Our crop-scouting team maps weeds for growers, and walking the fields is too slow.
We need a battery field rover that photographs the ground so that each weed can be located; our own workshop will build and repair it.

1. Two machines a year. This is a premium tool: field hours matter more than build cost, but we will not pay for tooling that needs a long run.
2. It carries two downward cameras: 29 mm square bodies with M3 threads, Ethernet-powered, 4 W, 1 kg each with fittings. They sit at least 2.8 m apart and 0.8 m ahead of the front tyres. Lens height is settable from 1.1 to 1.3 m. More cameras may follow between them.
3. Wheels run in existing wheelings, 850 mm between centres and 120 mm wide. Driving straight, it leaves a crop space 450 mm wide and 500 mm high untouched between them.
4. At headlands it moves off in any direction, sideways included, without turning its body first.
5. Speed is 1.3 m/s on the level. It climbs 15% on soft seedbed and holds there unpowered.
6. Mass is 400 kg at most, ready to work.
7. It works four hours on a charge at a mean draw of 900 W, from a 51.2 V supply. It takes our 58 V, 20 A chargers.
8. Our 150 mm satellite antenna (5/8-11 thread) needs clear sky above 15 degrees.
9. Stops on the machine and by radio cut the drive and hold the wheels, without relying on software.
10. It works in rain, mud and dust, from 0 to 35 °C, and is repaired with hand tools.
11. Width at work is 4.3 m at most. For transport it fits a trailer 1.5 by 3.2 m and stands under 1.8 m.
12. We have lathes, mills, welding, printers and paint; suppliers offer castings, mouldings, cut and folded sheet, extrusions, gears, plating and circuit boards.

## Design

**Loads from the field**

1. I size everything at 400 kg: 3,924 N, or 981 N a wheel. A 15% slope takes 582 N, and soft seedbed at an assumed rolling resistance of 0.15 takes another 582 N, so the thrust needed is 1,164 N. With a wheel off the ground, two diagonal wheels may carry 1,962 N each. Sideways I take 500 N on a tyre in work and 1,000 N as a knock.

**Wheels that take any heading**

2. Each of the four corners is driven and steered. Skid steering is simpler, but at a 1,400 mm wheelbase it must overcome 0.8 × 3,924 × 0.7 = 2,197 N m of scrub. The same drives give 1,500 N × 0.425 m = 638 N m. Front steering alone cannot move the rover sideways.

3. The steering axis passes through the tyre's middle. It turns 190 degrees, so a wheel reaches every heading, and the module's tail never swings under the arm.

4. Turning a standing tyre takes about 0.8 × 981 N × 0.04 m = 31 N m, or 39 N m on a front wheel with a quarter more load. When two diagonal wheels carry the rover it takes 0.8 × 1,962 × 0.04 = 63 N m, and a 6.8 N m stepper would stop at 60. So a stepper with 6 N m rated and 8.5 N m at peak drives two toothed belts (70:16 and 44:22): 6 × 8.75 = 52 N m, with a 74 N m peak, of which the belts may lose 15%. It is 118 mm long and ends, with its encoder, 501 mm above the soil, clear of the tyre. Its 6 A are within the driver's 8 A.

5. The spindle is C45 steel, 40 mm with a 25 mm bore for the cables. Its two tapered bearings sit 93 mm apart. At 500 N on the tyre the lower one takes 500 × 0.626 / 0.093 = 3.4 kN. The spindle bears 60 MPa where it leaves the upper bearing, and 119 MPa at a knock.

**Drive kept out of the crop**

6. A motor on the axle line would save a belt. With its brake it is 150 mm long, and on the 62 mm face of the gear case it would reach 212 mm inboard. That leaves 2 × (425 − 212) = 426 mm for the crop, which is too little. So the motor sits 586 mm above the soil, and a belt runs down a flat leg to a spur pair.

7. The ratio is 60/20 × 56/18 × 73/17 = 40. The motor's 2.1 N m becomes 84 N m, which I rate at 75 after losses: 375 N a wheel. On the slope two diagonal wheels may have to push alone, with 582 N or 116 N m each, which a limit of 100 N m would miss. So the driver allows 125 N m, for which the motor gives 3.5 N m at 23 A. Above 100 N m the controller holds the speed to 1 m/s: a wheel then takes 625 N × 1 m/s = 625 W, against 500 N × 1.5 m/s = 750 W at full speed, and its 25 A fuse bears it. At the 125 N m peak the leg belt pulls 653 N for the wheel and, with the losses behind it, at most 3.5 × 3 / 0.01432 = 733 N, against about 750 N for a 25 mm belt. Those 2% prove nothing yet: the belt's rating on 18 teeth has to be worked out before release. A wheel that is turned sideways then pushes the frame with 625 N, less than the knock. The gears are hardened 42CrMo4 and run in grease.

8. A spring brake of 2.5 N m on each wheel motor holds 100 N m at the wheel.

**A steady camera, a stiff frame**

9. Parallel links carry each corner, and a turnbuckle sets its height. Springs would spare the frame, but 10 mm of difference between left and right would move a camera 10 × 1,585 / 850 = 19 mm. I leave them out, so the frame takes the ground's warp.

10. The frame is welded 6061: six upright plates on 32 mm tubes, with a side beam of four 25 mm tubes on each side. Decks above and below close the middle bay into a torsion box. I estimate 25 MPa at the frames' welds with one wheel lifted. The link forks are 7075, because they take the leg's tilting moment.

11. The boom stands on an arm ahead of the wheels. Fixed to the chassis front, later cameras near the middle would look down between the front wheels. A single 50 × 3 mm tube would be about as stiff and heavy as my lattice of three 16 mm chords. A camera can roll round a single tube, though, while two chords give it a flat seat.

12. The head bolts to the arm through two rows of holes at 25 mm pitch.

**Power, stopping and cables**

13. Four 12.8 V, 80 Ah batteries lie in the spine: 51.2 × 80 = 4,096 Wh.

14. Both stops open a two-channel safety relay. It drops two contactors, the drivers' gate supply and the brakes' only supply.

15. Four leads per corner pass down the hollow spindle. They plug in at the drivers, so a corner comes off with its leads, and they part again at couplings under the lower cover. The computer and the switchgear have separate sealed boxes on the sides.

**Bought**

Motors, drivers, bearings, belts, pulleys, scooter wheels, struts, tie rods, batteries, enclosures, a hand puller and an M12 draw rod.

**How two machines a year are made**

- Chassis, arm and head plates: laser-cut, with tubes sawn to length. Tube holes have 0.4 mm of play for jig welding. Pivot holes are reamed in line after welding, because the heat moves them.
- Housings, legs, links and gear cases: milled from solid; castings would need patterns. The gear case's two bearing seats are cut in one set-up.
- Knuckle, leg and belt-case plates: S355, laser-cut and zinc-plated.
- Battery tray and belly pan: folded 5052 sheet. Boom lattice: one bent rod per face, in 6061-T4.
- Steering covers, leg caps and camera housings: printed PETG, which needs no tools.
- Shafts and fitting sleeves: turned. Gears: hobbed and induction-hardened.

**Assembly and service**

1. Weld chassis, arm, head and boom halves; ream the pivots.
2. Build each leg on its plate, with the gear case on one side. The leg closes over the belt like a lid.
3. Build each steering module round its spindle, preload the bearings and tension the belts.
4. Fit the batteries and the rear drivers to the chassis.
5. Join leg and module, add the wheel motor and the wheel, and hang the corner on its links.
6. Add rockers, push rods, struts and tie rods; level the chassis.
7. Fit the side boxes and the mast. Bolt on the arm with the front drivers, then head and boom; clamp the cameras and lay the harness.

For service, the belt case's rim slides off to show the motor belt. The batteries leave rearward once the rear driver shelf, clamps, straps and cables are off.

**Check against the brief**

- Two a year without long-run tooling: met. Cost: not costed.
- Cameras: met. They are 3,170 mm apart and 984 mm ahead of the tyres, against 2,800 and 800. The lens sets from 978 to 1,353 mm. Later ones fit the chords, but the computer box has no free gland and needs more. How closely weeds are located isn't shown: the boom's sway has to be calculated.
- Wheelings: met, with 850 mm track and 90 mm tyres.
- Crop space: met driving straight, 508 mm wide and about 595 mm high (450 and 500 asked) at the lowest ride setting with the lens at 1.1 m. With the lens under 1,005 mm the head's foot hangs into it.
- Any heading: met on four wheels, 190 degrees each and 52 × 0.85 = 44 N m against 39. Open for a standing wheel that carries 1,962 N: 74 × 0.85 = 63 N m against 63.
- Speed: met, 1.5 m/s against 1.3.
- Climb: met at rated torque with four wheels gripping (1,500 N against 1,164 N); the soil's grip is to be tested. When only two diagonal wheels carry the rover, it is unproven: peak torque at 1 m/s gives 2 × 125 / 0.2 = 1,250 N, 7% over a need that rests on an assumed rolling resistance, which must be measured. The motors then make (125 / 75)² = 2.8 times their rated heat. How long they bear it is to be tested; if they overheat or fall short on a climb, it takes a stronger motor and leg belt.
- Holding unpowered: met, 2,000 N, or 1,000 N on two wheels, against 582 N.
- Mass: 400 kg is the sizing figure; to be weighed.
- Four hours: 4,096 / 900 = 4.6 h when new. Cold or aged cells must still give 3,600 / 4,096 = 88%, which is to be checked on their maker's curves; the mean draw is to be tested.
- Charging: met, about 4 h at 20 A; 58 V / 16 = 3.63 V a cell.
- Clear sky: met. The head rises at most 10 degrees (of 15) above the antenna's foot at its highest setting.
- Stops: independent of software by circuit; to be tested.
- Weather: lip seals and IP66 boxes; to be tested. At 35 °C the computer's foot reaches about 55 °C; the heat of the switchgear box and the drivers is not yet worked out.
- Hand-tool repair: met for batteries, whole corners and every belt but the leg belt, for which a countershaft bearing is drawn and pressed on again. Bearings would need a press, so a hand puller, an M12 draw rod and fitting sleeves go with the rover. The tightest seat, up to 0.04 mm on the outer ring of a spindle bearing, grips at about 8 MPa: 0.15 × 8 × π × 68 × 19 = 4.9 kN. The rod pulls 40 N m / (0.2 × 0.012 m) = 16.7 kN. The tools are still to be tried on every bearing seat.
- Width at work: met, 3,850 mm of 4,300.
- Transport: met with the boom halves off and wheels straight: 1,265 mm wide, 2,850 mm long, 1,617 mm high at the highest settings, within 1,500, 3,200 and 1,800.

**Trade-offs and open points**

- Frame welds have a finite life. At ±25 MPa on a class 28 detail it is 2,000,000 × (28/50)³ = 350,000 full reversals. At 500 N sideways the beam welds bear ±35 MPa: 128,000. Whether that lasts is open: the buyer has to name the field hours, and the beams may need thicker tubes. Until then all need regular inspection.
- A 1,000 N side knock brings the beam welds to an estimated 70 MPa, against about 100 MPa yield as welded.
- The leg hangs to 122 mm above the soil, and its axle cover reaches 171 mm inboard of the tyre's middle. Both brush taller plants.
- A standing wheel that carries 1,962 N needs 63 N m to steer, more than the rated 52 N m. After the belts' losses the stepper's peak only equals it, so a stronger stepper and wider belts are needed.

design.py (build123d, millimetres) builds the pieces and their assembly, and ends with product, the parts list, where each made piece names the folder of its shop programs. Its other words: bodies: what moves as one, the first standing still; joins: how the copies of a body hold; joints: a tree, each at 0 in the pose drawn; loops: pins that close a linkage; couples: gears, screws, belts and cables; rolls: how it runs on the floor; cables: drawn only; order: each copy with the way it comes from, and how far; show: about six seconds of the product at work; along: threaded on before the wire is fixed; yearly: how many are made in a year; spec: the ratings, loads, sizes and flows of such a product; drives: what moves each axis; tools: tool points with their payload; tolerances: datums, sizes and fits that matter, by piece. Part 1 of 5:

FILE: design.py
"""A weed-mapping field rover: four steered and driven corners on a welded tube chassis, and a camera boom on a long arm."""
from collections import defaultdict
from contextlib import contextmanager
from math import asin, acos, atan2, copysign, cos, degrees, dist, hypot, pi, radians, sin, tan

from build123d import *


# ---- Stance. x points to the rear, the robot's left is -y.
WHEELBASE, TRACK = 1400, 850
TYRE_D, TYRE_W = 400, 90
AXLE_Z = TYRE_D / 2
STEER_INNER, STEER_OUTER = 20, 14
STEER_RANGE, STEER_MIDDLE = 95, 50  # each way from a middle at which the tail points so far outboard: a wheel takes every heading, and no tail swings under the arm
RIM_D, RIM_SEAT_D, RIM_W, RIM_WEB, RIM_BOLT_R = 270, 253, 66, 6, 104  # 10 inch rim, tyre 90/80-10
SPIDER_T, SPIDER_HUB_R, SPIDER_ARM_W, HUB_BOLT_R, HUB_PILOT_D, HUB_FLANGE_D, HUB_FLANGE_T = 8, 43, 22, 25, 28, 66, 9
SPIDER_R = 112  # 3 inside the rim's well, clear of its pressed corner

# ---- Corner module. u runs from the steering axis toward the chassis, v inboard, z up from the ground.
BOX_U, BOX_HALF, BOX_Z = (-66, 190), 56, (515, 635)
SIDE_T, TOP_T = 6, 8
TOP_Z = BOX_Z[1] + TOP_T
TAIL_U, TAIL_Z, STEER_MOTOR_Z = 305, 610, 633
SHAFT_U, STEER_MOTOR_U = 120.7, 245.7  # centres of belts 512-8M and 480-5M
ECCENTRIC, SLEEVE_D, SLEEVE_FLANGE_D, SLEEVE_FLANGE_T, SLEEVE_BOLT_R, SLEEVE_TURN = 2, 52, 78, 5, 33, 50  # the steering shaft's sleeve; turned either way, it takes up 3 of the belt's length
SLEEVE_SCREWS = [(SHAFT_U, ECCENTRIC + v) for v in (-SLEEVE_BOLT_R, SLEEVE_BOLT_R)]
CHANNEL_U, CHANNEL_Z, CHANNEL_DEPTH = (-54, 180), (545, 605), 22  # cable ways behind the side plates; each leaves the nose by a square notch
LANE_V, LANE_Z = BOX_HALF - CHANNEL_DEPTH / 2, sum(CHANNEL_Z) / 2
WINDOW_U, WELL_U, WELL_HALF = (150, 180), (153, 177), 30  # the window that joins them, and its well into the lower cover
STEPPER_LEAD_D, STEPPER_LEAD_Z, STEPPER_LEADS = 18, 592, {6: -2.5, 4: 4}  # the hole in the tail, and its two leads by diameter and height
SEAL_PLATE_U, SEAL_PLATE_T, SEAL_PLATE_SCREWS = (BOX_U[0], 62), 3, [(u, v) for u in (-48, 48) for v in (-44, 44)]
SIDE_SCREWS = [(-40, 530), (-40, 622), (82, 622), (168, 530), (168, 622)]
SIDE_SPARE = [(40, 530), (82, 530), (40, 622)]
STOP_SCREWS, TOP_SCREWS = [[(u, s * 23) for s in (-1, 1)] for u in (-50, 165)]
NOSE_COVER_SCREWS = [(-50, -42), (-50, 42)]
TAIL_COVER_SCREWS = [(185, -46), (185, 46), (297, 0)]
LOWER_COVER_SCREWS = [(92, -48), (92, 48), (150, -40), (150, 40)]
STOP_U, STOP_HALF, STOP_H, BUFFER = (-62, -15), 35, 28, (7, 14, 3)  # the steering stop, met 101 degrees from the middle
READER_U, READER_H, READER_SCREW_V, READER_HOLES = 42, 10, 9, [(25, -46), (25, 46)]
COVER_WALL, COVER_H, COVER_R, COVER_END_R, SEAM_U, SEAM_LOBE, COVER_U = 3, 49, 62, 50, 58, 40, (-164, TAIL_U)
TAIL_CORNER_R, RIB_R = 35, 3
FOAM_T, FOAM_ROOM = 2, 1.4  # the tail cover's gasket
COUPLING_END, COUPLING_Z, COUPLING_CUP, CRADLE_U = 130, 456, 12, (76, 110)
COUPLINGS = {"Wheel power": (22, 80), "Power": (15, 58), "Signal": (15, 58)}  # diameter and length
# A corner's four leads: kind of coupling, diameter, place in the spindle, v of the coupling, and v under the upper link
LEADS = {"wheel power": ("Wheel power", 10, (-4.5, 0), 8.5, 14.5), "steering power": ("Power", 6, (6, 0), -12, 22.5), "wheel feedback": ("Signal", 5, (1.5, 7.3), 29, 28), "steering feedback": ("Signal", 5, (1.5, -7.3), -29, 7)}
LOWER_U, LOWER_HALF, LOWER_R, LOWER_H, LOWER_WALL = (-64, 177), 61.5, 38, 75, 2.4
SPINDLE_D, SPINDLE_BORE, NECK_D, SPINDLE_SEAL_D, SPINDLE_END_Z, PULLEY_HUB_D, LOWER_SEAL_ROOM = 40, 25, 48, 62, 469, 52, 8
KNUCKLE_L, KNUCKLE_W, KNUCKLE_D, KNUCKLE_Z = 64, 44, 74, (696, 764)
KNUCKLE_SCREWS = [(u, z) for u in (-22, 22) for z in (706, 730, 754)]
KNUCKLE_DOWELS, KNUCKLE_DOWEL_D, KNUCKLE_DOWEL_HOLE = [(-10, 708), (10, 754)], 10, 9.98  # reamed through plate and spindle together, they take the leg's tilting moment: 160 MPa in shear at 500 N on the tyre
STOP_PIN_Z, STOP_PIN_DEPTH, STOP_PIN_L = 664, 8, 24
BALL_Z, BALL_REACH, BALL_SHANK = (705, 750), 13, 16.5  # ball stud DIN 71803 C 13
SPINDLE_PULLEY_Z, SPINDLE_KEY_Z, SHAFT_PULLEY_Z, SHAFT_END_Z = 481, 499, 649, 678
SHAFT_D, SHAFT_BODY_D, PULLEY_SLIP = 20, 25, 0.02
SPOKE_WINDOW_W, SPOKE_WINDOW_TURN = 20, 14  # four windows in the large pulley let a key and a pin spanner through to the sleeve's flange
MOTOR_W, MOTOR_PILOT, MOTOR_BOLT, MOTOR_SHAFT = 86, 73, 69.6, 14  # NEMA 34 face
MOTOR_HOLES = [(a * MOTOR_BOLT / 2, b * MOTOR_BOLT / 2) for a in (-1, 1) for b in (-1, 1)]
MOTOR_SHAFT_L, MOTOR_KEY_Z, MOTOR_KEY_L, MOTOR_PULLEY_FOOT = 35, 9, 12, 3  # from the motor's face
OUTRIGGER_D, OUTRIGGER_MOUTH, OUTRIGGER_FOOT_T, STUB_COLLAR = 80, -21, 10, (20, 1)  # it carries a bearing over the stepper's pulley
MOTOR_SHIFT, STEPPER_SHIFT, SET_HOLE, WASHER_T = 1, 2, 8, 1.6  # the wheel motor and the stepper shift so far each way, to tension their belts
STEPPER_L, ENCODER_L, SERVO_L, BRAKE_L = 118, 14, 118, 32
PRESS, JOURNAL_PRESS, LEAD_IN = 0.02, 0.01, 0.6  # interference of bearing seats (N7) and journals (k5), and their chamfer
SLIP, FLOAT, SPRING_ROOM = 0.04, 1, 1.5  # one bearing of each drive shaft floats: its seat is so much wider (H7), and deeper by the float or by a wave washer's room
BEARINGS = {"6002": (15, 32, 9, 20.4), "6202": (15, 35, 11, 21.4), "6004": (20, 42, 12, 27), "6205": (25, 52, 15, 33.6), "32008": (40, 68, 19, 54)}
SEAL_W = 7

# ---- Leg. Seen from inboard: X to the right, Y up from the axle, Z = v.
LEG_HALF, LEG_WALL, LEG_FOOT, LEG_TOP = 63, 14, -65, 443
LEG_PLATE_V, LEG_V, POCKET_V, LEG_FACE_V = 62, 72, 104, 121
FLARE_Y, LEDGE_Y = (245, 295), 320
CASE_T, CASE_V = 8, 143
BELT_CASE_V = POCKET_V + CASE_T
DRIVE_MOTOR_X, CASE_NOSE_X, CASE_NOSE_HALF = 126, 176, 48  # centres of belt 460-5M
GEAR_MODULE, PINION_TEETH, GEAR_TEETH, BACKLASH = 1.5, 17, 73, 0.1
PINION_Y = GEAR_MODULE * (PINION_TEETH + GEAR_TEETH) / 2
COUNTER_Y = 386
GEAR_CASE_V, GEAR_V, GEAR_ROOM_R, LOBE_R = (21, 62), (44, 61), 58, 26
GEAR_HUB_D, GEAR_HUB_V, AXLE_KEY_L = 40, 80, 32
HUB_SEAL_BORE, PINION_LAND_D, PINION_SEAL_BORE, NIPPLE_V = 52, 20, 32, 48  # the gear room's seals toward the belt, its grease nipple and its relief valve
RETAINER_SCREWS = [(-30, -10), (30, -10)]  # their washers hold the axle's fixed bearing in its seat
WALL_X = LEG_HALF - LEG_WALL / 2
GEAR_CASE_SCREWS = [(s * WALL_X, y) for s in (-1, 1) for y in (-52, 52)]
LEG_DOWELS = [(-WALL_X, 38), (WALL_X, -38)]
GEAR_CASE_KEEPERS = [(-WALL_X, -40), (WALL_X, 40)]  # these screws keep the gear case on the leg plate while the leg is off
LEG_PLATE_SCREWS = [(s * WALL_X, y) for s in (-1, 1) for y in (100, 225)]
LEG_BOLT_Y = (330, 425)
LEG_BOLTS = [(s * WALL_X, y) for s in (-1, 1) for y in LEG_BOLT_Y]
LEDGE_SCREWS = [(x, 307) for x in (-36, 0, 36)]
CASE_END_SCREWS, GUARD_SCREWS = [(-WALL_X, 344), (-WALL_X, 411)], [(166, COUNTER_Y + y) for y in (-19, 19)]
JACK_V, JACK_L, JACK_HEAD = 97, 30, 4  # a bolt in the leg's wall pushes the wheel motor along its plate
AXLE_COVER_X, AXLE_COVER_Y, AXLE_COVER_H, AXLE_FLANGE_Y = (-128, 63), (-40, 36), 50, (-56, 50)
AXLE_COVER_SCREWS = [(x, y) for x in (-28, 28) for y in (-48, 43)]
ODOMETER_X, ODOMETER_CASE_TOP = -96, 70
ODOMETER_CASE_SCREWS = [(ODOMETER_X, y) for y in (-48, 43)]
PINION_COVER_W, PINION_COVER_Y = 70, (51, 123)
PINION_COVER_SCREWS = [(x, y) for x in (-27, 27) for y in (60, 114)]
GROOVE_X, GROOVE_W, GROOVE_DEPTH, LEG_HOLE_X, LEG_CABLE_Y = -43, 10, 6, -38, (8, 362)
CLIP, CLIP_LEAD_D, CLIP_LEAD_H, CLIP_Y = (9, 12, GROOVE_DEPTH), 3, 4, range(35, 276, 80)  # clips keep the wheel encoder's lead in its groove, off the pulley and the belt
TENSIONER_Y, TENSIONER_V, STUD_PITCH, STUD_L, BRIDGE_X = 138, (LEG_V + POCKET_V) / 2, 50, 50, (75, 83)
IDLER_X, IDLER_D, IDLER_W, IDLER_PIN_D = 35, 36, 27, 8  # for belt 830-5M; 3 each way take up 1.4 of its length
YOKE_W, YOKE_H, YOKE_PLAY = 40, 37, 0.2  # the pin is as long as the yoke is wide; both slide between pockets in the leg and its plate
CAP_D, CAP_SPIGOT_D, CAP_T, CAP_BOLT_R = 58, 38, 5, 24
CAP_SCREWS = [(CAP_BOLT_R * sin(a), CAP_BOLT_R * cos(a)) for a in (0, 2 * pi / 3, 4 * pi / 3)]
AXLE_D, AXLE_SEAL_D, AXLE_SEAL_BORE, AXLE_SHOULDER_V, AXLE_THREAD_V, AXLE_END_V, AXLE_STUB_D = 25, 32, 47, 29, (119, 129), 147, 12
HUB_V = RIM_WEB / 2 + SPIDER_T
COUNTER_D, COUNTER_COLLAR_V = 15, (102, 117)
BELT_SECTION = {2: (0.25, 0.7), 5: (0.57, 1.7), 8: (0.69, 2.6)}  # pitch: depth of the pitch line, thickness of the back

# ---- Linkage, in the corner's u and z.
LINK_L, LINK_DROOP, LINK_GAP, LINK_H, LINK_HALF, FORK_HALF, TONGUE_HALF = 165, 24.5, 67, 30, 45, 31.3, 28.7
LINK_EYE_R, LINK_TAPER = 12, 45
LINK_JOG, PUSH_AT, LINK_TIE_AT = (66, 84), 125, 58
KNUCKLE_PIVOT, KNUCKLE_T = (80, 707), 8
FRAME_PIVOT = (KNUCKLE_PIVOT[0] + LINK_L * cos(radians(LINK_DROOP)), KNUCKLE_PIVOT[1] + LINK_L * sin(radians(LINK_DROOP)))
PUSH_FOOT = (FRAME_PIVOT[0] - PUSH_AT * cos(radians(LINK_DROOP)), FRAME_PIVOT[1] - PUSH_AT * sin(radians(LINK_DROOP)))
ROCKER_PIVOT, ROCKER_LEAN, ROCKER_APEX, ROCKER_TAIL, ROCKER_R, ROCKER_W, ROCKER_HUB_W, ROCKER_SLOT = (224, 934), 43, (70, 30), (-38, 30), 12, 30, 31.4, 14
APEX, TAIL = [(ROCKER_PIVOT[0] + x * cos(radians(ROCKER_LEAN)) - y * sin(radians(ROCKER_LEAN)), ROCKER_PIVOT[1] + x * sin(radians(ROCKER_LEAN)) + y * cos(radians(ROCKER_LEAN))) for x, y in (ROCKER_APEX, ROCKER_TAIL)]
ANCHOR = (466, 934)
STRUT_L, PUSH_L, ROD_D, SHANK_D, EYE_R = dist(ANCHOR, APEX), dist(PUSH_FOOT, TAIL), 14, 9, 10.5
PIVOT_D, BUSH_D, BUSH_L, BUSH_FLANGE = 10, 12, 6, 1
BRACKET_T, BRACKET_V, BRACKET_U, BRACKET_WAIST_Z = 8, 21, (208, 480), 908
LUG_T, LUG_HALF = 10, 40
LUG_TAB, LUG_BUSH_D = 30, 14  # a tab sets each lug in the beam's end; its hardened bushes sit in holes reamed in line after welding
STRUT_BORE_END, STRUT_SHORTER, STRUT_LONGER = 36, {"front": 27, "rear": 44}, 50  # the wheels fall 42 and rise 48; the front ones 27, where their longer rods bottom with the tie rod 4 under the arm

# ---- Chassis.
FRAME_T, RING_HALF, RING_Z, RING_R, HOLD_HALF, HOLD_Z = 10, 170, (645, 972), 26, 136, (695, 924)
RING_X, CROSS_X, BULKHEAD_X = 62, 185, 298
SPINE_D, SPINE_WALL, SPINE_Y, SPINE_INNER_Y, SPINE_Z = 32, 5, 144, 48, (671, 946)
SPINE_TUBES = [(s * SPINE_Y, z) for s in (-1, 1) for z in SPINE_Z] + [(s * SPINE_INNER_Y, SPINE_Z[1]) for s in (-1, 1)]
SPINE_END = BULKHEAD_X + FRAME_T / 2
BEAM_D, BEAM_WALL, BEAM_SPREAD, BEAM_Z, BEAM_END, BEAM_RIB_X, BEAM_RIB_T = 25, 5, 32, (762, 860), 440, 305, 6
BEAM_TUBES = [(s * BEAM_SPREAD, z) for s in (-1, 1) for z in BEAM_Z]
WING_HALF, WING_Z, WING_HOLE_D, WING_HOLES_Y = 54, (740, 882), 70, (222, 318, TRACK / 2)
DECK_T, DECK_HALF, DECK_Z = 6, 40, BEAM_Z[1] + BEAM_D / 2
FLOOR_Z = BEAM_Z[0] - BEAM_D / 2 - DECK_T
WING_ROOT_R, WING_WINDOW = 50, ((-85, 85), (222, 350), 45)  # the window of a wing deck passes the cables, and a hand
TUBE_PLAY = 0.4
VENT_D = 3  # lets the hot air out of a tube that is welded shut at both ends
PAN_T, PAN_TOP, PAN_LEAN = 3, 698, 5  # its sides lean away from the frames, so that its welds end in the bends and not on their side bars
ARM_BOLTS = [(s * 132, z) for s in (-1, 1) for z in (712, 810, 908)]
TRAY_T, TRAY_HALF, TRAY_LIP, TRAY_X, TRAY_BEND_R = 3, 135, 20, (-290, 490), 3
TRAY_Z = HOLD_Z[0] + TRAY_T
BATTERY, BATTERY_GAP = (129, 254, 210), 6
BATTERY_SPACER, BATTERY_STOP, STRAP_W, STRAP_T, STRAP_X = (25, 200, 8), (15, 30, 220), 20, 1.5, 36  # foam between the cases, a bar at each end of the row, and a strap round each case and the tray
BATTERY_X = [k * (BATTERY[0] + BATTERY_GAP) for k in (-1.5, -0.5, 0.5, 1.5)]
PACK_END = BATTERY_X[-1] + BATTERY[0] / 2 + BATTERY_GAP
CLAMP_X = [s * k * (BATTERY[0] + BATTERY_GAP) for s in (-1, 1) for k in (1, 2)]
POLE_X, POLE_Y, POLE_H, BATTERY_TURN = 35, 88, 8, (-1, 1, -1, 1)  # every other battery is turned round
POLE_WELL, POLE_WELL_W, BOOT_H = 18, 28, 16  # the poles stand in troughs below the case's top, under boots
CLAMP_L, CLAMP_Y, CLAMP_PLAY, PAD, PAD_ROOM = 40, (112, 156), 2.5, (36, 14, 8), 6
DRIVER, DRIVER_Y, DRIVER_Z, ROOT_WINDOW_HALF = (140, 92, 42), 50, 815, 112
DRIVER_SOCKETS = {"bus": (-56, 0, "Plug M12"), "stop": (-38, 0, "Stop plug M12"), "supply": (-14, 0, "Plug M23"),  # place and plug
                  "wheel power": (14, 0, "Power plug M17"), "steering power": (36, 0, "Power plug M12"), "wheel feedback": (54, 10, "Signal plug M12"), "steering feedback": (54, -10, "Signal plug M12")}
PLUG_D, SOCKET_H, PLUG_L = {"Plug M12": 12, "Stop plug M12": 12, "Plug M23": 23, "Power plug M17": 17, "Power plug M12": 12, "Signal plug M12": 12}, 8, 34
HOOD, HOOD_X, HOOD_EAR, SHELF_T = (210, 180, 142), 396, 113, 8
SHELF_Z = TRAY_Z + SHELF_T
PANEL_T, PANEL_X, PANEL_HALF, AERIAL_X, ISOLATOR, CHARGE_SOCKET = 4, (150, 345), 56, 205, (322, -26), (322, 30)
BOX_PLATE_W, BOX_PLATE_T, BOX_PLATE_H = 260, 6, 210  # behind each side box
SIDE_BOX_W, SIDE_BOX_H, LID_H, SIDE_BOX_WALL, SIDE_BOX_Z, SIDE_BOX_BOLT, LID_SCREW = 264, 92, 23, 3, 805, 90, 122
SIDE_BOX_Y = TRACK / 2 + BEAM_SPREAD + BEAM_D / 2 + BOX_PLATE_T
BOX_RIB, BOX_PANEL_HALF, BOX_PANEL_Z, LID_BEVEL = 1.5, 104, (10, 80), 6  # a raised frame round each of its walls
GEAR_PLATE_T, GLAND_COLUMNS, GLAND_ROWS = 6, (-54, -18, 18, 54), (-9, 23)  # glands in the back wall
GLANDS = {16: (19, 25), 20: (24, 28)}  # by thread: across flats, and length
TRIO_GLANDS, TRIO_R, TRIO_D = {-1: [6], 1: [0, 3, 4, 6, 7]}, 3.4, 4.4  # on each side, the back glands that are M20 and take three cables
SEAL_T, SEAL_ROOM, GASKET_T, GASKET_ROOM = 1, 0.8, 1.5, 1.2
BOX_FLOOR = SIDE_BOX_WALL + SEAL_T + GEAR_PLATE_T
BRIDGE, BRIDGE_Y, BRIDGE_GASKET_W = (90, 60), -70, 8  # the computer's heat bridge through the back wall
GLAND_Z, FLOOR_GLAND_X, SIDE_GLAND_Y, SIDE_SOCKET_Y = 58, 85, 86, 28
BOARD, BOARD_AT, BOARD_HOLES, STANDOFF_H = (90, 70, 1.6), (-32, 78), [(a * 40, b * 30) for a in (-1, 1) for b in (-1, 1)], 10
BOARD_PORTS = {"front left": (-27, 27), "front right": (-9, 27), "rear right": (9, 27), "rear left": (27, 27), "computer": (-27, -27), "stop": (-10, -27), "12 V": (8, -27), "inertial": (26, -27)}
# Bought units in the side boxes: length along their ears, width, height, place and turn
COMPUTING = {"Computer": (110, 84, 62, (0, -72), 0), "Data drive": (100, 24, 62, (-100, 0), 90), "Satellite receiver": (54, 44, 22, (50, 78), 90)}
SWITCHGEAR = {"Contactor": (58, 35, 60, (-61, -70), 90), "Precharge contactor": (58, 35, 60, (-23, -70), 90), "Fuse block": (64, 34, 32, (-100, 0), 90), "Converter 24 V": (62, 54, 32, (46, 68), 0),
              "Converter 12 V": (62, 54, 32, (-46, 68), 0), "Safety relay": (84, 24, 66, (100, 0), 90), "Bus bar block": (64, 76, 28, (36, -70), 90), "Stop terminals": (90, 16, 24, (0, 109), 0)}
EAR, EAR_T = 7, 3.5
STOP_BOX, STOP_BOX_AT, STOP_BOX_EAR = (72, 130, 56), (60, 0), 73

# ---- Mast.
MAST_W, MAST_WALL, MAST_Z, MAST_PLAY = 35, 2, (945, 1284), 0.25
FOOT_L, FOOT_W, FOOT_H = 148, 84, 22
COLLAR_W, COLLAR_Z, COLLAR_HOOD = 48, (1211, 1268), 56
ANTENNA_D, ANTENNA_Z, MAST_TIES_Z = 150, (1292, 1352), (1045, 1155)
ANTENNA_SOCKET, ANTENNA_SOCKET_Z, TNC_D, TNC_L = (-14, -32), 8, 11, 20

# ---- Arm.
ARM_HALF, ARM_T, ARM_BAR = 165, 12, 25
ROOT_X = -SPINE_END - FRAME_T
NOSE_X, NOSE_T, NOSE_Z = -1660, 10, (838, 1215)
RUNG_D, RUNG_WALL, RUNG_X, RUNG_PITCH, RUNGS = 20, 3, -1498, 193, 7
UPPER_Z, UPPER_FALL, LOWER_Z, LOWER_FALL = 1057, 18, 939, 44
BRACE_D, BRACE_Y, STAY_D, STAY_WALL = 10, 135, 16, 2
STAYS = {"Long upper stay": (1198, (-1330, 1060)), "Short upper stay": (1164, (-1405, 1060)), "Lower stay": (860, (-1335, 889))}

# ---- Head and boom.
HEAD_HALF, HEAD_T, HEAD_Z, HEAD_FOOT_X = 145, 8, (773, 1500), -1745
BACK_X = NOSE_X - NOSE_T - HEAD_T
HEAD_ROW_Y, HEAD_ROW_Z, HEAD_ROW_PITCH, HEAD_ROW_N = 100, 800, 25, 28
HEAD_BOLTS = [(s * HEAD_ROW_Y, HEAD_ROW_Z + k * HEAD_ROW_PITCH) for s in (-1, 1) for k in (3, 9, 15)]
HEAD_RUNGS = [(-1835, 1455), (-1769, 1343), (-1899, 1343), (-1898, 1278), (-1821, 1073), (-1742, 870)]
BOOM_X, BOOM_Z, CROWN_R = -1832, 1382, 118
BOOM_END, BOOM_ROOT_T, BOOM_TIP_T, BOOM_BOLT_R = 1925, 8, 5, 100
BOOM_L = BOOM_END - BOOM_TIP_T - HEAD_HALF - BOOM_ROOT_T
CHORD_D, CHORD_WALL, CHORD_R = 16, 1.5, 33
CHORD_HALF = CHORD_R * sin(radians(60))
LATTICE_D, LATTICE_PITCH, LATTICE_WAVES, LATTICE_BEND_R = 10, 124, 14, 25
ROOT_STRUT_D, ROOT_STRUT_R, ROOT_STRUT_REACH = 12, 80, 230
CAMERA_Y, CAMERA_X, CAMERA_W, CAMERA_Z, HOOD_Z, SADDLE_W = 1585, -46, 66, (-68, 19), -112, 22
CAMERA_SEAMS_Z, SADDLE_Z, SADDLE_SCREW_Z, SADDLE_SEAT = (-58, -106), (-52, -13), (-18, -30), 9
CAMERA_PLUG, CAMERA_PLUG_NOSE, CAMERA_LEAD_Z, CAMERA_LEAD_HOLE = (16, 24, 22), (8, 11.7, 10), 6, 16  # an angled RJ45 plug, and a hole that passes one

PITCH = {3: 0.5, 4: 0.7, 5: 0.8, 6: 1, 8: 1.25, 10: 1.5}
CLEAR = {3: 3.4, 4: 4.5, 5: 5.5, 6: 6.6, 8: 9, 10: 11}
UP, DOWN = (Align.CENTER, Align.CENTER, Align.MIN), (Align.CENTER, Align.CENTER, Align.MAX)
CUT = Mode.SUBTRACT


# ================================================================ Sketch and feature helpers
def rounded(corners):
    """A face through corners (x, y) or (x, y, radius)."""
    arcs = []
    for before, here, after in zip(corners[-1:] + corners[:-1], corners, corners[1:] + corners[:1]):
        p, r = Vector(*here[:2]), here[2] if len(here) > 2 else 0
        a, b = (Vector(*before[:2]) - p).normalized(), (Vector(*after[:2]) - p).normalized()
        half = acos(a.dot(b)) / 2
        arcs.append([p + a * (r / tan(half)), p + (a + b).normalized() * (r / sin(half) - r), p + b * (r / tan(half))] if r else [p])
    return joined(arcs)


def belted(circles):
    """The face that a belt encloses round circles (x, y, radius), taken anticlockwise; a negative radius lies outside it."""
    ways = [atan2(b[1] - a[1], b[0] - a[0]) + asin((a[2] - b[2]) / dist(a[:2], b[:2])) for a, b in zip(circles, circles[1:] + circles[:1])]
    arcs = []
    for (x, y, r), start, end in zip(circles, ways[-1:] + ways[:-1], ways):
        sweep = (end - start) % (2 * pi) - 2 * pi * (r < 0)
        arcs.append([Vector(x + r * sin(start + k * sweep), y - r * cos(start + k * sweep)) for k in ((0, 0.5, 1) if r else (0,))])
    return joined(arcs)


def joined(arcs):
    """A face from three-point arcs and single points, with lines between them."""
    edges = []
    for arc, following in zip(arcs, arcs[1:] + arcs[:1]):
        edges += [Edge.make_three_point_arc(*arc)] if len(arc) > 1 else []
        edges += [Edge.make_line(arc[-1], following[0])] if (arc[-1] - following[0]).length > 1e-6 else []
    face = Face(Wire(edges))
    return face if face.normal_at().Z > 0 else -face


def oblong(xs, ys, radius=0):
    return rounded([(xs[0], ys[0], radius), (xs[1], ys[0], radius), (xs[1], ys[1], radius), (xs[0], ys[1], radius)])


def both(half):
    return -half, half


def circle_of(radius, count, start=0):
    return [(radius * cos(radians(start + 360 * k / count)), radius * sin(radians(start + 360 * k / count))) for k in range(count)]


def layer(face, start, end, plane=Plane.XY, mode=Mode.ADD):
    """Extrudes a face between two offsets of a plane."""
    extrude(plane.offset(start) * face, amount=end - start, dir=plane.z_dir, mode=mode)


def turned(profile, mode=Mode.ADD):
    """Revolves corners (radius, z) about Z."""
    revolve(Plane.XZ * rounded(profile), Axis.Z, mode=mode)


def circles(points, d):
    """Round holes in a sketch."""
    with Locations(*points):
        Circle(d / 2, mode=CUT)


def drilled(points, d, depth):
    """Holes that go down from the given places."""
    with Locations(*points):
        Cylinder(d / 2, depth, align=DOWN, mode=CUT)


def tapped(points, d, depth):
    """Blind metric threads, with the tap drill's run-out under them."""
    drilled(points, d, depth)
    drilled(points, round(d - PITCH[d], 1), depth + 2.5 * PITCH[d])


def lead_in(points, d):
    with Locations(*points):
        Cone(d / 2 - 0.1, d / 2 + LEAD_IN, LEAD_IN + 0.1, align=DOWN, mode=CUT)


def seat(points, d, depth):
    """Press seats for rings of diameter d."""
    drilled(points, d - PRESS, depth)
    lead_in(points, d - PRESS)


def on(points, z, way=1):
    """Places on a face at height z that looks up (way 1) or down (-1)."""
    return [Plane((x, y, z), z_dir=(0, 0, way)).location for x, y in points]


def flank(points, y):
    """Places (x, z) on a face at y that looks away from y = 0."""
    return [Plane((x, y, z), z_dir=(0, y, 0)).location for x, z in points]


def keyseat(shaft_d, width, z, length):
    """A DIN 6885 A seat on the +X side of a shaft."""
    with BuildSketch() as slot:
        SlotOverall(length, width, rotation=90)
    layer(Pos(0, z) * slot.face(), shaft_d / 2 - KEY_DEPTH[width], shaft_d, Plane.YZ, CUT)


KEY_HEIGHT, KEY_DEPTH = {5: 5, 6: 6, 8: 7, 12: 8}, {5: 3, 6: 3.5, 8: 4, 12: 5}


def keyway_reach(bore, width):
    return bore / 2 + KEY_HEIGHT[width] - KEY_DEPTH[width] + 0.3


def gear_face(teeth):
    """Involute spur teeth of 20 degrees, the first on +X."""
    pitch_r = GEAR_MODULE * teeth / 2
    base, root, tip = pitch_r * cos(radians(20)), pitch_r - 1.25 * GEAR_MODULE, pitch_r + GEAR_MODULE
    involute = lambda r: tan(acos(base / r)) - acos(base / r)
    half = lambda r: (pi * GEAR_MODULE / 2 - BACKLASH) / (2 * pitch_r) + involute(pitch_r) - involute(max(r, base))
    low = max(base, root)
    radii, arcs = (low, (low + tip) / 2, tip), []
    for k in range(teeth):
        at = lambda r, s: Vector(r * cos(2 * pi * k / teeth + s * half(r)), r * sin(2 * pi * k / teeth + s * half(r)))
        arcs += [[at(root, -1)]] * (root < base) + [[at(r, -1) for r in radii], [at(r, 1) for r in radii[::-1]]] + [[at(root, 1)]] * (root < base)
    return joined(arcs)


def pulley_r(teeth, pitch):
    return teeth * pitch / (2 * pi) - BELT_SECTION[pitch][0]


def tube(d, wall, length):
    with BuildPart() as p:
        with BuildSketch():
            Circle(d / 2)
            if wall:
                Circle(d / 2 - wall, mode=CUT)
        extrude(amount=length)
    return p.part


def mitred(d, wall, length, start, end):
    """Round stock along Z whose ends are sawn at these angles, about Y."""
    with BuildPart() as p:
        add(Pos(0, 0, -d) * tube(d, wall, length + 2 * d))
        split(bisect_by=Plane((0, 0, 0), z_dir=(-sin(radians(start)), 0, cos(radians(start)))), keep=Keep.TOP)
        split(bisect_by=Plane((0, 0, length), z_dir=(-sin(radians(end)), 0, cos(radians(end)))), keep=Keep.BOTTOM)
    return p.part


# ================================================================ Chassis: plates lie in XY (X across the robot, Y up), centred on their thickness
def ring_outline():
    return oblong(both(RING_HALF), RING_Z, RING_R)


def battery_hold():
    return oblong(both(HOLD_HALF), HOLD_Z, 2)


def beam_holes(y=0):
    circles([(y + a, z) for a, z in BEAM_TUBES], BEAM_D + TUBE_PLAY)


def make_ring_frame():
    with BuildPart() as p:
        with BuildSketch():
            add(ring_outline())
            add(battery_hold(), mode=CUT)
            circles(SPINE_TUBES, SPINE_D + TUBE_PLAY)
        extrude(amount=FRAME_T / 2, both=True)
        tapped(flank([(0, 0)], RING_Z[1]), 5, 14)
    return p.part


def make_cross_frame():
    tip = TRACK / 2 + WING_HALF
    right = [(RING_HALF, RING_Z[0], RING_R), (RING_HALF, WING_Z[0], WING_ROOT_R), (tip, WING_Z[0], 20), (tip, WING_Z[1], 20), (RING_HALF, WING_Z[1], WING_ROOT_R), (RING_HALF, RING_Z[1], RING_R)]
    with BuildPart() as p:
        with BuildSketch():
            add(rounded(right + [(-y, z, r) for y, z, r in right[::-1]]))
            add(battery_hold(), mode=CUT)
            circles(SPINE_TUBES, SPINE_D + TUBE_PLAY)
            for s in (-1, 1):
                beam_holes(s * TRACK / 2)
                circles([(s * y, sum(BEAM_Z) / 2) for y in WING_HOLES_Y], WING_HOLE_D)
        extrude(amount=FRAME_T / 2, both=True)
    return p.part


def make_bulkhead():
    with BuildPart() as p:
        with BuildSketch():
            add(ring_outline())
            add(oblong(both(ROOT_WINDOW_HALF), (HOLD_Z[0] + 6, HOLD_Z[1]), 10), mode=CUT)
            circles(SPINE_TUBES, SPINE_D + TUBE_PLAY)
            circles(ARM_BOLTS, 10)
        extrude(amount=FRAME_T / 2, both=True)
    return p.part


def make_spine_tube():
    return tube(SPINE_D, SPINE_WALL, 2 * SPINE_END)


def make_clamp_tube():
    """The upper outer spine tubes, which take the battery clamps' screws."""
    with BuildPart() as p:
        add(make_spine_tube())
        drilled([Plane((SPINE_D / 2, 0, SPINE_END + x), z_dir=(1, 0, 0)).location for x in CLAMP_X], CLEAR[5], SPINE_D)
    return p.part


def make_beam_tube():
    """Its vent looks into the beam, where the wing deck and the box plate shelter it."""
    half = BEAM_END - FRAME_T
    with BuildPart() as p:
        add(tube(BEAM_D, BEAM_WALL, 2 * half))
        drilled([Plane((BEAM_D / 2, 0, half), z_dir=(1, 0, 0)).location], VENT_D, BEAM_D / 2)
    return p.part


def make_beam_rib():
    waist = BEAM_SPREAD - 4
    with BuildPart() as p:
        with BuildSketch():
            add(oblong(both(BEAM_SPREAD + 6), BEAM_Z))
            beam_holes()
            add(oblong(both(waist - 6), (BEAM_Z[0] + 22, BEAM_Z[1] - 22), 14), mode=CUT)
        extrude(amount=BEAM_RIB_T / 2, both=True)
    return p.part


def make_beam_end():
    with BuildPart() as p:
        with BuildSketch():
            add(oblong(both(BEAM_SPREAD + 18), (FLOOR_Z, DECK_Z), 5))
            circles([(0, sum(BEAM_Z) / 2)], 36)
            with Locations(*[(v, FRAME_PIVOT[1] + LINK_GAP / 2) for v in both(LUG_HALF - LUG_T / 2)]):
                Rectangle(LUG_T + TUBE_PLAY, LUG_TAB + TUBE_PLAY, mode=CUT)
        extrude(amount=FRAME_T / 2, both=True)
    return p.part


def make_pivot_lug():
    """Its origin is the lower pivot."""
    back = WHEELBASE / 2 - BEAM_END - FRAME_PIVOT[0]
    with BuildPart() as p:
        with BuildSketch():
            add(rounded([(-15, -18, 14), (back, -18), (back, LINK_GAP + 18), (-15, LINK_GAP + 18, 14)]))
            add(oblong((back, back + FRAME_T - 1), ((LINK_GAP - LUG_TAB) / 2, (LINK_GAP + LUG_TAB) / 2)))
            circles([(0, 0), (0, LINK_GAP)], LUG_BUSH_D)
        extrude(amount=LUG_T / 2, both=True)
    return p.part


BAY_X = (CROSS_X + FRAME_T / 2, BEAM_END - FRAME_T)  # a beam's outer bay, from the cross frame to the end plate


def make_rocker_deck():
    with BuildPart() as p:
        with BuildSketch():
            add(oblong((BRACKET_U[0], WHEELBASE / 2 - BAY_X[0]), both(DECK_HALF), 5))
        extrude(amount=DECK_T / 2, both=True)
    return p.part


def make_beam_floor():
    """Under the lower tubes; with the rocker deck it takes the torque of a side force on the tyre, which leaves 70 MPa at most at the tubes' welds at a knock of 1000 N"""
    with BuildPart() as p:
        with BuildSketch():
            add(oblong(BAY_X, both(DECK_HALF), 5))
            circles([((x + BEAM_RIB_X) / 2, 0) for x in BAY_X], 12)  # drains
        extrude(amount=DECK_T / 2, both=True)
    return p.part


def make_wing_deck():
    """Over and under a beam's middle bay, from the ring frames to the box plate. The pair closes the wings to a torsion box: with one wheel lifted the frames' welds bear 25 MPa at most"""
    with BuildPart() as p:
        with BuildSketch():
            add(oblong(both(CROSS_X - FRAME_T / 2), (RING_HALF, SIDE_BOX_Y - BOX_PLATE_T), 2))
            add(oblong(*WING_WINDOW), mode=CUT)
        extrude(amount=DECK_T / 2, both=True)
    return p.part


def make_rocker_bracket():
    foot, (a, b), middle = DECK_Z + DECK_T, BRACKET_U, sum(BRACKET_U) / 2
    with BuildPart() as p:
        with BuildSketch():
            add(belted([(a, foot, 0), (b, foot, 0), (*ANCHOR, b - ANCHOR[0]), (middle + 35, BRACKET_WAIST_Z + 90, -90), (middle - 35, BRACKET_WAIST_Z + 90, -90), (*ROCKER_PIVOT, ROCKER_PIVOT[0] - a)]))
            circles([ANCHOR, ROCKER_PIVOT], PIVOT_D)
        extrude(amount=BRACKET_T / 2, both=True)
    return p.part


def gland_window():
    return oblong((GLAND_COLUMNS[0] - 16, GLAND_COLUMNS[-1] + 16), (GLAND_ROWS[0] - 16, GLAND_ROWS[1] + 16), 10)


def make_box_plate():
    """Welded along both wing decks: it is the shear web of the beam's middle bay, carries a side box and spreads its heat."""
    with BuildPart() as p:
        with BuildSketch():
            RectangleRounded(BOX_PLATE_W, BOX_PLATE_H, 10)
            add(gland_window(), mode=CUT)
            circles([(x, y) for x in both(SIDE_BOX_BOLT) for y in both(SIDE_BOX_BOLT)], 6)
        extrude(amount=BOX_PLATE_T / 2, both=True)
    return p.part


def make_switch_panel():
    with BuildPart() as p:
        with BuildSketch():
            add(oblong(PANEL_X, both(PANEL_HALF), 8))
            circles([(AERIAL_X, 0)], 8.2)
            circles([ISOLATOR, CHARGE_SOCKET], 22.2)
        extrude(amount=PANEL_T / 2, both=True)
    return p.part


def ears(length, at, turn):
    """The two screws of a bought unit."""
    return [(at[0] + s * (length / 2 + EAR) * cos(radians(turn)), at[1] + s * (length / 2 + EAR) * sin(radians(turn))) for s in (-1, 1)]


REAR_DRIVER_SCREWS = [q for s in (-1, 1) for q in ears(DRIVER[0], (HOOD_X, s * DRIVER_Y), 0)]
FRONT_DRIVER_SCREWS = [q for s in (-1, 1) for q in ears(DRIVER[0], (s * DRIVER_Y, DRIVER_Z), 90)]
HOOD_EARS = [(a * HOOD_EAR, b * 68) for a in (-1, 1) for b in (-1, 1)]
HOOD_SCREWS = [(HOOD_X + y, x) for x, y in HOOD_EARS]
SHELF_SCREWS = [(HOOD_X + a * 40, b * 105) for a in (-1, 1) for b in (-1, 1)]
PAN_DRAINS = [(s * x, 0) for s in (-1, 1) for x in ((RING_X + CROSS_X) / 2, (CROSS_X + BULKHEAD_X) / 2)] + [(0, 0)]


def channel(half, height, thickness, radius, lean=0):
    """The section of a folded channel, from its underside; its sides lean outward by so many degrees."""
    bend, a = radius + thickness, radians(lean)
    heel = lambda r: (half - bend + r * tan(pi / 4 - a / 2), bend - r, r)
    lip = lambda r: (half - bend + r * cos(a) + (height - bend) * sin(a), bend - r * sin(a) + (height - bend) * cos(a))
    right = [heel(bend), lip(bend), lip(radius), heel(radius)]
    return rounded(right + [(-x, *rest) for x, *rest in right[::-1]])


def make_belly_pan():
    with BuildPart() as p:
        layer(channel(RING_HALF + PAN_T, PAN_TOP - RING_Z[0] + PAN_T, PAN_T, RING_R, PAN_LEAN), -SPINE_END, SPINE_END, Plane.YZ)
        drilled(on(PAN_DRAINS, PAN_T), 10, PAN_T)  # drains
    return p.part


def make_battery_tray():
    """A folded channel; its tail bears the driver shelf."""
    with BuildPart() as p:
        layer(channel(TRAY_HALF, TRAY_LIP, TRAY_T, TRAY_BEND_R), *TRAY_X, Plane.YZ)
        drilled(on(SHELF_SCREWS, TRAY_T), CLEAR[5], TRAY_T)
    return p.part


def make_driver_shelf():
    """Carries the rear drivers, their hood and the rear battery stop, and comes off with them to let the batteries out"""
    with BuildPart() as p:
        with BuildSketch():
            add(oblong((PACK_END + BATTERY_STOP[0], HOOD_X + HOOD[1] / 2), both(HOOD_EAR + 8), 6))
            circles(REAR_DRIVER_SCREWS + HOOD_SCREWS, 4)
            circles(SHELF_SCREWS, 5)
        extrude(amount=SHELF_T)
    return p.part


def make_battery_stop():
    with BuildPart() as p:
        Box(*BATTERY_STOP, align=UP)
    return p.part


def make_battery_clamp():
    """Steadies the tops of two batteries, or of one at the row's end, through a foam pad; the origin is on their top, under the tube."""
    height, side = SPINE_Z[1] - SPINE_D / 2 - TRAY_Z - BATTERY[2], BATTERY[1] / 2 + CLAMP_PLAY - SPINE_Y
    near, far = (y - SPINE_Y for y in CLAMP_Y)
    with BuildPart() as p:
        layer(oblong(both(CLAMP_L / 2), (near, far), 3), PAD_ROOM, height)
        layer(oblong(both(CLAMP_L / 2), (side, far), 3), -8, PAD_ROOM)
        drilled(on([(0, 0)], height), 4.1, height + 8)
    return p.part


def make_driver_hood():
    """X across the robot."""
    length, width, height = HOOD
    with BuildPart() as p:
        with BuildSketch():
            RectangleRounded(length, width, 14)
        extrude(amount=height)
        chamfer(p.edges().group_by(Axis.Z)[-1], 8)
        with BuildSketch():
            RectangleRounded(length - 6, width - 6, 11)
        extrude(amount=height - 10, mode=CUT)
        with BuildSketch(Plane.XY.offset(height - 10)):
            RectangleRounded(length - 6, width - 6, 11)
        extrude(amount=7, taper=45, mode=CUT)
        for x, y in HOOD_EARS:
            layer(oblong(sorted((x / HOOD_EAR * (length / 2 - 1), x / HOOD_EAR * (HOOD_EAR + 5))), (y - 7, y + 7)), 0, 4)
        drilled(on(HOOD_EARS, 4), CLEAR[4], 4)
        layer(oblong(both(66), (52, 124), 10), -length, length, Plane.YZ, CUT)  # cable ports in both flanks
    return p.part


def make_gear_plate(units, extra=()):
    with BuildPart() as p:
        with BuildSketch():
            add(rounded([(x, y, 2) for x, y in ((122, 96), (96, 122), (-96, 122), (-122, 96), (-122, -96), (-96, -122), (96, -122), (122, -96))]))
            circles([(a * SIDE_BOX_BOLT, b * SIDE_BOX_BOLT) for a in (-1, 1) for b in (-1, 1)], CLEAR[6])
            circles([q for length, _, _, at, turn in units.values() for q in ears(length, at, turn)], 4)
            add(gland_window(), mode=CUT)
            if extra:
                circles(extra, 3)
        extrude(amount=GEAR_PLATE_T / 2, both=True)
    return p.part


STANDOFFS = [(BOARD_AT[0] + x, BOARD_AT[1] + y) for x, y in BOARD_HOLES]


def make_computer_plate():
    return make_gear_plate(COMPUTING, STANDOFFS)


def make_switchgear_plate():
    return make_gear_plate(SWITCHGEAR)


def bridge_outline(out):
    return oblong(both(BRIDGE[0] / 2 + out), (BRIDGE_Y - BRIDGE[1] / 2 - out, BRIDGE_Y + BRIDGE[1] / 2 + out), 5 + out)


def make_heat_bridge():
    """Clamped with thermal paste between the computer's plate and the box plate; 41 W warm the computer's foot about 20 K above the air."""
    with BuildPart() as p:
        layer(bridge_outline(0), 0, SIDE_BOX_WALL + SEAL_T)
    return p.part


def make_control_board():
    with BuildPart() as p:
        with BuildSketch():
            Rectangle(*BOARD[:2])
            circles(BOARD_HOLES, 3.2)
        extrude(amount=BOARD[2])
    return p.part


# ================================================================ Mast
def make_mast():
    with BuildPart() as p:
        with BuildSketch():
            RectangleRounded(MAST_W, MAST_W, 3)
            RectangleRounded(MAST_W - 2 * MAST_WALL, MAST_W - 2 * MAST_WALL, 1, mode=CUT)
        extrude(amount=MAST_Z[1] - MAST_Z[0])
        drilled(flank([(0, z - MAST_Z[0]) for z in MAST_SCREW_Z], MAST_W / 2), 3.3, MAST_WALL)
    return p.part


MAST_SCREW_Z = (RING_Z[1] + FOOT_H / 2, sum(COLLAR_Z) / 2, MAST_Z[1] - 8)

def make_mast_foot():
    depth = RING_Z[1] - MAST_Z[0]
    with BuildPart() as p:
        with BuildSketch():
            RectangleRounded(FOOT_L, FOOT_W, 12)
        extrude(amount=FOOT_H)
        chamfer(p.edges().group_by(Axis.Z)[-1], 8)
        layer(oblong(both(26), both(26), 5), -depth - 5, 0)
        layer(oblong(both(MAST_W / 2 + MAST_PLAY), both(MAST_W / 2 + MAST_PLAY), 2), -depth, FOOT_H, mode=CUT)
        drilled(on([(0, 0)], 0), 8, depth + 5)  # drain
        drilled(on([(-RING_X, 0), (RING_X, 0)], FOOT_H), CLEAR[5], FOOT_H)
        drilled(on([(-RING_X, 0), (RING_X, 0)], FOOT_H), 10, FOOT_H - 9)
        drilled(flank([(0, FOOT_H / 2)], FOOT_W / 2), CLEAR[4], FOOT_W / 2)
        drilled(flank([(0, FOOT_H / 2)], FOOT_W / 2), 9, FOOT_W / 2 - COLLAR_W / 2)
    return p.part


def make_mast_collar():
    """Its hood shelters the inertial unit."""
    height, half = COLLAR_Z[1] - COLLAR_Z[0], COLLAR_W / 2
    with BuildPart() as p:
        layer(oblong(both(half), both(half), 5), 0, height)
        layer(rounded([(half - 1, 0), (COLLAR_HOOD, 0), (COLLAR_HOOD, 5), (half, 38, 30), (half, height), (half - 1, height)]), -17, 17, Plane.XZ)
        layer(oblong(both(MAST_W / 2 + MAST_PLAY), both(MAST_W / 2 + MAST_PLAY), 2), 0, height, mode=CUT)
        layer(oblong((half, half + 12), both(12)), 0, 22, mode=CUT)
        drilled(flank([(0, height / 2)], half), CLEAR[4], half)
    return p.part


def make_antenna_plug():
    """Closes the mast; the 5/8-11 antenna stud is screwed into it."""
    inner, top = MAST_W / 2 - MAST_WALL - MAST_PLAY, ANTENNA_Z[0] - MAST_Z[1]
    with BuildPart() as p:
        layer(oblong(both(MAST_W / 2), both(MAST_W / 2), 3), 0, top)
        layer(oblong(both(inner), both(inner), 3), -16, 0)
        drilled(on([(0, 0)], top), 8, top + 16)
        drilled(flank([(0, -8)], inner), 3.3, 10)
    return p.part


# ================================================================ Arm: its plates lie in XY (X along the robot, Y up)
def upper_z(x):
    return UPPER_Z - (x - RUNG_X) * UPPER_FALL / RUNG_PITCH


def lower_z(x):
    return LOWER_Z - (x - RUNG_X) * LOWER_FALL / RUNG_PITCH


STATIONS = [RUNG_X + k * RUNG_PITCH for k in range(RUNGS)]
ARM_RUNGS = [(x, z(x)) for z in (upper_z, lower_z) for x in STATIONS]


def make_arm_side():
    eye, heel = -1590, -372
    with BuildPart() as p:
        with BuildSketch():
            add(rounded([(NOSE_X, lower_z(NOSE_X) - ARM_BAR), (STATIONS[-1], lower_z(STATIONS[-1]) - ARM_BAR - 3), (ROOT_X, lower_z(STATIONS[-1]) - ARM_BAR - 3), (ROOT_X, upper_z(ROOT_X) + ARM_BAR), (NOSE_X, upper_z(NOSE_X) + ARM_BAR)]))
            add(belted([(eye, (upper_z(eye) + lower_z(eye)) / 2, (upper_z(eye) - lower_z(eye)) / 2 - ARM_BAR), (heel - 20, lower_z(heel - 20) + ARM_BAR + 20, 20), (heel - 20, upper_z(heel - 20) - ARM_BAR - 20, 20)]), mode=CUT)
            circles(ARM_RUNGS, RUNG_D + TUBE_PLAY)
        extrude(amount=ARM_T / 2, both=True)
    return p.part


def make_arm_rung():
    return tube(RUNG_D, RUNG_WALL, 2 * ARM_HALF)


def brace_run(k):
    """Length and lean of the diagonal that joins the two rungs of a station."""
    rise = upper_z(STATIONS[k]) - lower_z(STATIONS[k]) - RUNG_D
    return hypot(rise, 2 * BRACE_Y), degrees(atan2(rise, 2 * BRACE_Y))


def brace_cut(k):
    """Its mitre, 60 degrees at most, and how much shorter each end is where only the heel of the cut touches the rung."""
    lean = brace_run(k)[1]
    mitre = min(90 - lean, 60)
    return mitre, BRACE_D / 2 * (1 / tan(radians(lean)) - tan(radians(mitre)))


def make_arm_brace(k):
    mitre, short = brace_cut(k)
    return mitred(BRACE_D, 0, brace_run(k)[0] - 2 * short, mitre, mitre)


def stay_run(name):
    z, (x1, z1) = STAYS[name]
    return hypot(x1 - NOSE_X, z1 - z), degrees(atan2(z1 - z, x1 - NOSE_X))


def make_stay(name):
    length, slope = stay_run(name)
    return mitred(STAY_D, STAY_WALL, length, slope, 0)


def make_arm_root():
    """X across the robot, Y up."""
    with BuildPart() as p:
        with BuildSketch():
            add(oblong(both(RING_HALF), RING_Z, 3))
            add(oblong(both(ROOT_WINDOW_HALF), (HOLD_Z[0] + 6, DRIVER_Z - 88), 10), mode=CUT)
            add(oblong(both(ROOT_WINDOW_HALF), (DRIVER_Z + 88, HOLD_Z[1] + 4), 10), mode=CUT)
            circles(ARM_BOLTS, CLEAR[10])
            circles(FRONT_DRIVER_SCREWS, 4)
        extrude(amount=FRAME_T / 2, both=True)
    return p.part


def make_arm_nose():
    middle, (a, b) = sum(NOSE_Z) / 2, (72, 140)
    with BuildPart() as p:
        with BuildSketch():
            add(oblong(both(ARM_HALF + 3), NOSE_Z, 5))
            for s in (-1, 1):  # a crossed window
                add(rounded([(-a + 10, middle + s * b, 5), (a - 10, middle + s * b, 5), (0, middle + s * 16, 5)]), mode=CUT)
                add(rounded([(s * a, middle - b + 14, 5), (s * a, middle + b - 14, 5), (s * 9, middle, 5)]), mode=CUT)
            circles(HEAD_BOLTS, CLEAR[8])
        extrude(amount=NOSE_T / 2, both=True)
    return p.part


# ================================================================ Head and boom
BOOM_BOLTS = circle_of(BOOM_BOLT_R, 3)
CHORDS = circle_of(CHORD_R, 3)


def make_head_cheek():
    with BuildPart() as p:
        with BuildSketch():
            add(belted([(BACK_X, HEAD_Z[0], 0), (BACK_X, HEAD_Z[1], 0), (BOOM_X, BOOM_Z, CROWN_R), (HEAD_FOOT_X + 14, HEAD_Z[0] + 14, 14)]))
            add(rounded([(-1722, 1255, 14), (-1866, 1255, 14), (-1722, 868, 10)]), mode=CUT)
            circles(HEAD_RUNGS, RUNG_D + TUBE_PLAY)
            circles([(BOOM_X + x, BOOM_Z + z) for x, z in BOOM_BOLTS], CLEAR[8])
            circles([(BOOM_X + x, BOOM_Z + z) for x, z in circle_of(BOOM_BOLT_R, 3, 60)], 6.6)
        extrude(amount=HEAD_T / 2, both=True)
    return p.part


def make_head_back():
    """Its two rows of holes set the boom's height."""
    with BuildPart() as p:
        with BuildSketch():
            add(oblong(both(HEAD_HALF), HEAD_Z, 3))
            add(oblong(both(55), (1283, 1428), 16), mode=CUT)
            add(rounded([(-72, 930, 16), (72, 930, 16), (52, 1205, 16), (-52, 1205, 16)]), mode=CUT)
            circles([(s * HEAD_ROW_Y, HEAD_ROW_Z + k * HEAD_ROW_PITCH) for s in (-1, 1) for k in range(HEAD_ROW_N)], CLEAR[8])
        extrude(amount=HEAD_T / 2, both=True)
    return p.part


def make_head_rung():
    return tube(RUNG_D, RUNG_WALL, 2 * HEAD_HALF)


def make_boom_root():
    """It vents the chords while they are welded; the head's cheek then covers the vents."""
    tips, hollows = circle_of(BOOM_BOLT_R, 3), circle_of(118, 3, 60)
    with BuildPart() as p:
        with BuildSketch():
            add(belted([c for tip, hollow in zip(tips, hollows) for c in ((*tip, 14), (*hollow, -80))]))
            circles(BOOM_BOLTS, CLEAR[8])
            circles([(0, 0)], 24)
            circles(CHORDS, VENT_D)
        extrude(amount=BOOM_ROOT_T / 2, both=True)
    return p.part


def make_boom_tip():
    with BuildPart() as p:
        with BuildSketch():
            add(belted([(*q, 5) for q in circle_of(CHORD_R + 13, 3)]))
            circles([(0, 0)], 20)
        extrude(amount=BOOM_TIP_T / 2, both=True)
    return p.part


def make_boom_chord():
    return tube(CHORD_D, CHORD_WALL, BOOM_L)


def lattice_wave():
    """Lean of the lattice's straights and their length between bends, such that each bend touches a chord."""
    run, rise = LATTICE_PITCH / 2, 2 * (CHORD_HALF - CHORD_D / 2 - LATTICE_D / 2 - LATTICE_BEND_R)
    straight = (run ** 2 + rise ** 2 - 4 * LATTICE_BEND_R ** 2) ** 0.5
    return degrees(atan2(rise, run) + atan2(2 * LATTICE_BEND_R, straight)), straight


def make_boom_lattice():
    """One rod bent to a zigzag in XY; it runs along X and starts with a straight that slopes down."""
    lean, straight = lattice_wave()
    with BuildPart() as p:
        with BuildLine() as path:
            end, way = Vector(0, 0), Vector(1, 0).rotate(Axis.Z, -lean)
            for k in range(2 * LATTICE_WAVES):
                leg = Line(end, end + way * straight)
                if k < 2 * LATTICE_WAVES - 1:
                    bend = JernArc(leg @ 1, way, LATTICE_BEND_R, 2 * lean * (-1) ** k)
                    end, way = bend @ 1, bend % 1
        with BuildSketch(Plane((0, 0, 0), z_dir=Vector(1, 0).rotate(Axis.Z, -lean))):
            Circle(LATTICE_D / 2)
        sweep(path=path.wire())
    return p.part


def root_strut_run():
    """Length and lean of a strut from the root plate whose axis ends on a chord's skin."""
    rise = ROOT_STRUT_R - CHORD_R - CHORD_D / 2
    return hypot(ROOT_STRUT_REACH, rise), degrees(atan2(rise, ROOT_STRUT_REACH))


def make_root_strut():
    """Scarfed where it lies on the chord."""
    length, lean = root_strut_run()
    with BuildPart() as p:
        add(mitred(ROOT_STRUT_D, 0, length, -lean, 0))
        split(bisect_by=Plane((0, 0, length), z_dir=(cos(radians(lean)), 0, -sin(radians(lean)))), keep=Keep.TOP)
    return p.part


CAMERA_FACE = -CHORD_R / 2  # the plane of the two front chords
CLAMP_HOLES = [(-5.5, 15), (5.5, 15)]
LOWER_EARS, UPPER_EARS = [[(y, s * (CHORD_HALF + z)) for y, z in CLAMP_HOLES] for s in (-1, 1)]
CAMERA_SCREW_Z, CAMERA_AXIS, CAMERA_BODY_W, CAMERA_BODY_Z = (-20, -42), CAMERA_X - 6, 29, (-52, -8)
CAMERA_THREADS = [(s * CAMERA_BODY_W / 2, z) for s, heights in ((-1, CAMERA_SCREW_Z), (1, SADDLE_SCREW_Z)) for z in heights]


def make_camera_housing():
    """Origin on the boom's axis, X to the rear, Z up."""
    front, back = CAMERA_X - 30, CAMERA_FACE - 6
    body = lambda inset: oblong((front + inset, back - inset), both(CAMERA_W / 2 - inset), 6 - inset)
    hood = lambda inset: oblong((CAMERA_X - 27 + inset, CAMERA_X + 23 - inset), both(27 - inset), 9 - inset)
    with BuildPart() as p:
        layer(body(0), *CAMERA_Z)
        layer(hood(0), HOOD_Z, CAMERA_Z[0])
        layer(rounded([(CAMERA_X - 10, CAMERA_Z[1]), (back, CAMERA_Z[1]), (back, CHORD_HALF + 21), (CAMERA_X + 12, CHORD_HALF + 21)]), -22, 22, Plane.XZ)
        layer(oblong((back - 1, CAMERA_FACE - 0.5), (CHORD_HALF - 11, CHORD_HALF + 21)), -SADDLE_W / 2, SADDLE_W / 2, Plane.XZ)  # saddle for the upper chord
        layer(oblong((CAMERA_AXIS, CAMERA_FACE), (SADDLE_Z[0] - 0.3, SADDLE_Z[1] + 0.3)), *both(SADDLE_W / 2 + 0.3), Plane.XZ, CUT)  # window for the metal saddle
        for z, outline in zip(CAMERA_SEAMS_Z, (body, hood)):
            layer((outline(-1) - outline(1)).face(), z - 1, z + 1, mode=CUT)
        with Locations(*[(CAMERA_FACE, 0, s * CHORD_HALF) for s in (-1, 1)]):
            Cylinder(CHORD_D / 2, CAMERA_W, rotation=(90, 0, 0), mode=CUT)
        layer(oblong((CAMERA_X - 20.5, CAMERA_X + 10), both(18), 2), HOOD_Z, CAMERA_Z[1] - 4, mode=CUT)
        layer(oblong((CAMERA_X - 24, CAMERA_X + 20), both(24), 6), HOOD_Z, CAMERA_Z[0] + 14, mode=CUT)
        drilled([Plane((CAMERA_FACE, y, z), z_dir=(1, 0, 0)).location for y, z in UPPER_EARS], 3, 12)
        drilled([Plane((front, 0, z), z_dir=(-1, 0, 0)).location for z in CAMERA_SCREW_Z], CLEAR[3], 12)
        drilled(flank([(CAMERA_AXIS, CAMERA_LEAD_Z)], CAMERA_W / 2), CAMERA_LEAD_HOLE, CAMERA_W)
    return p.part


def make_camera_saddle():
    """Laid with thermal paste, it carries the camera on the lower chord and leads its 4 W into the boom, which keeps it about 13 K above the air"""
    front, back = CAMERA_AXIS + CAMERA_BODY_W / 2, CAMERA_FACE - 0.5
    behind = lambda points: [Plane((back, y, z), z_dir=(1, 0, 0)).location for y, z in points]
    with BuildPart() as p:
        layer(oblong((front, back), SADDLE_Z), *both(SADDLE_W / 2), Plane.XZ)
        with Locations((CAMERA_FACE, 0, -CHORD_HALF)):
            Cylinder(CHORD_D / 2, SADDLE_W, rotation=(90, 0, 0), mode=CUT)
        drilled(behind([(0, z) for z in SADDLE_SCREW_Z]), CLEAR[3], back - front)
        drilled(behind([(0, z) for z in SADDLE_SCREW_Z]), 6.5, back - front - SADDLE_SEAT)
        tapped(behind(LOWER_EARS), 3, 10)
    return p.part
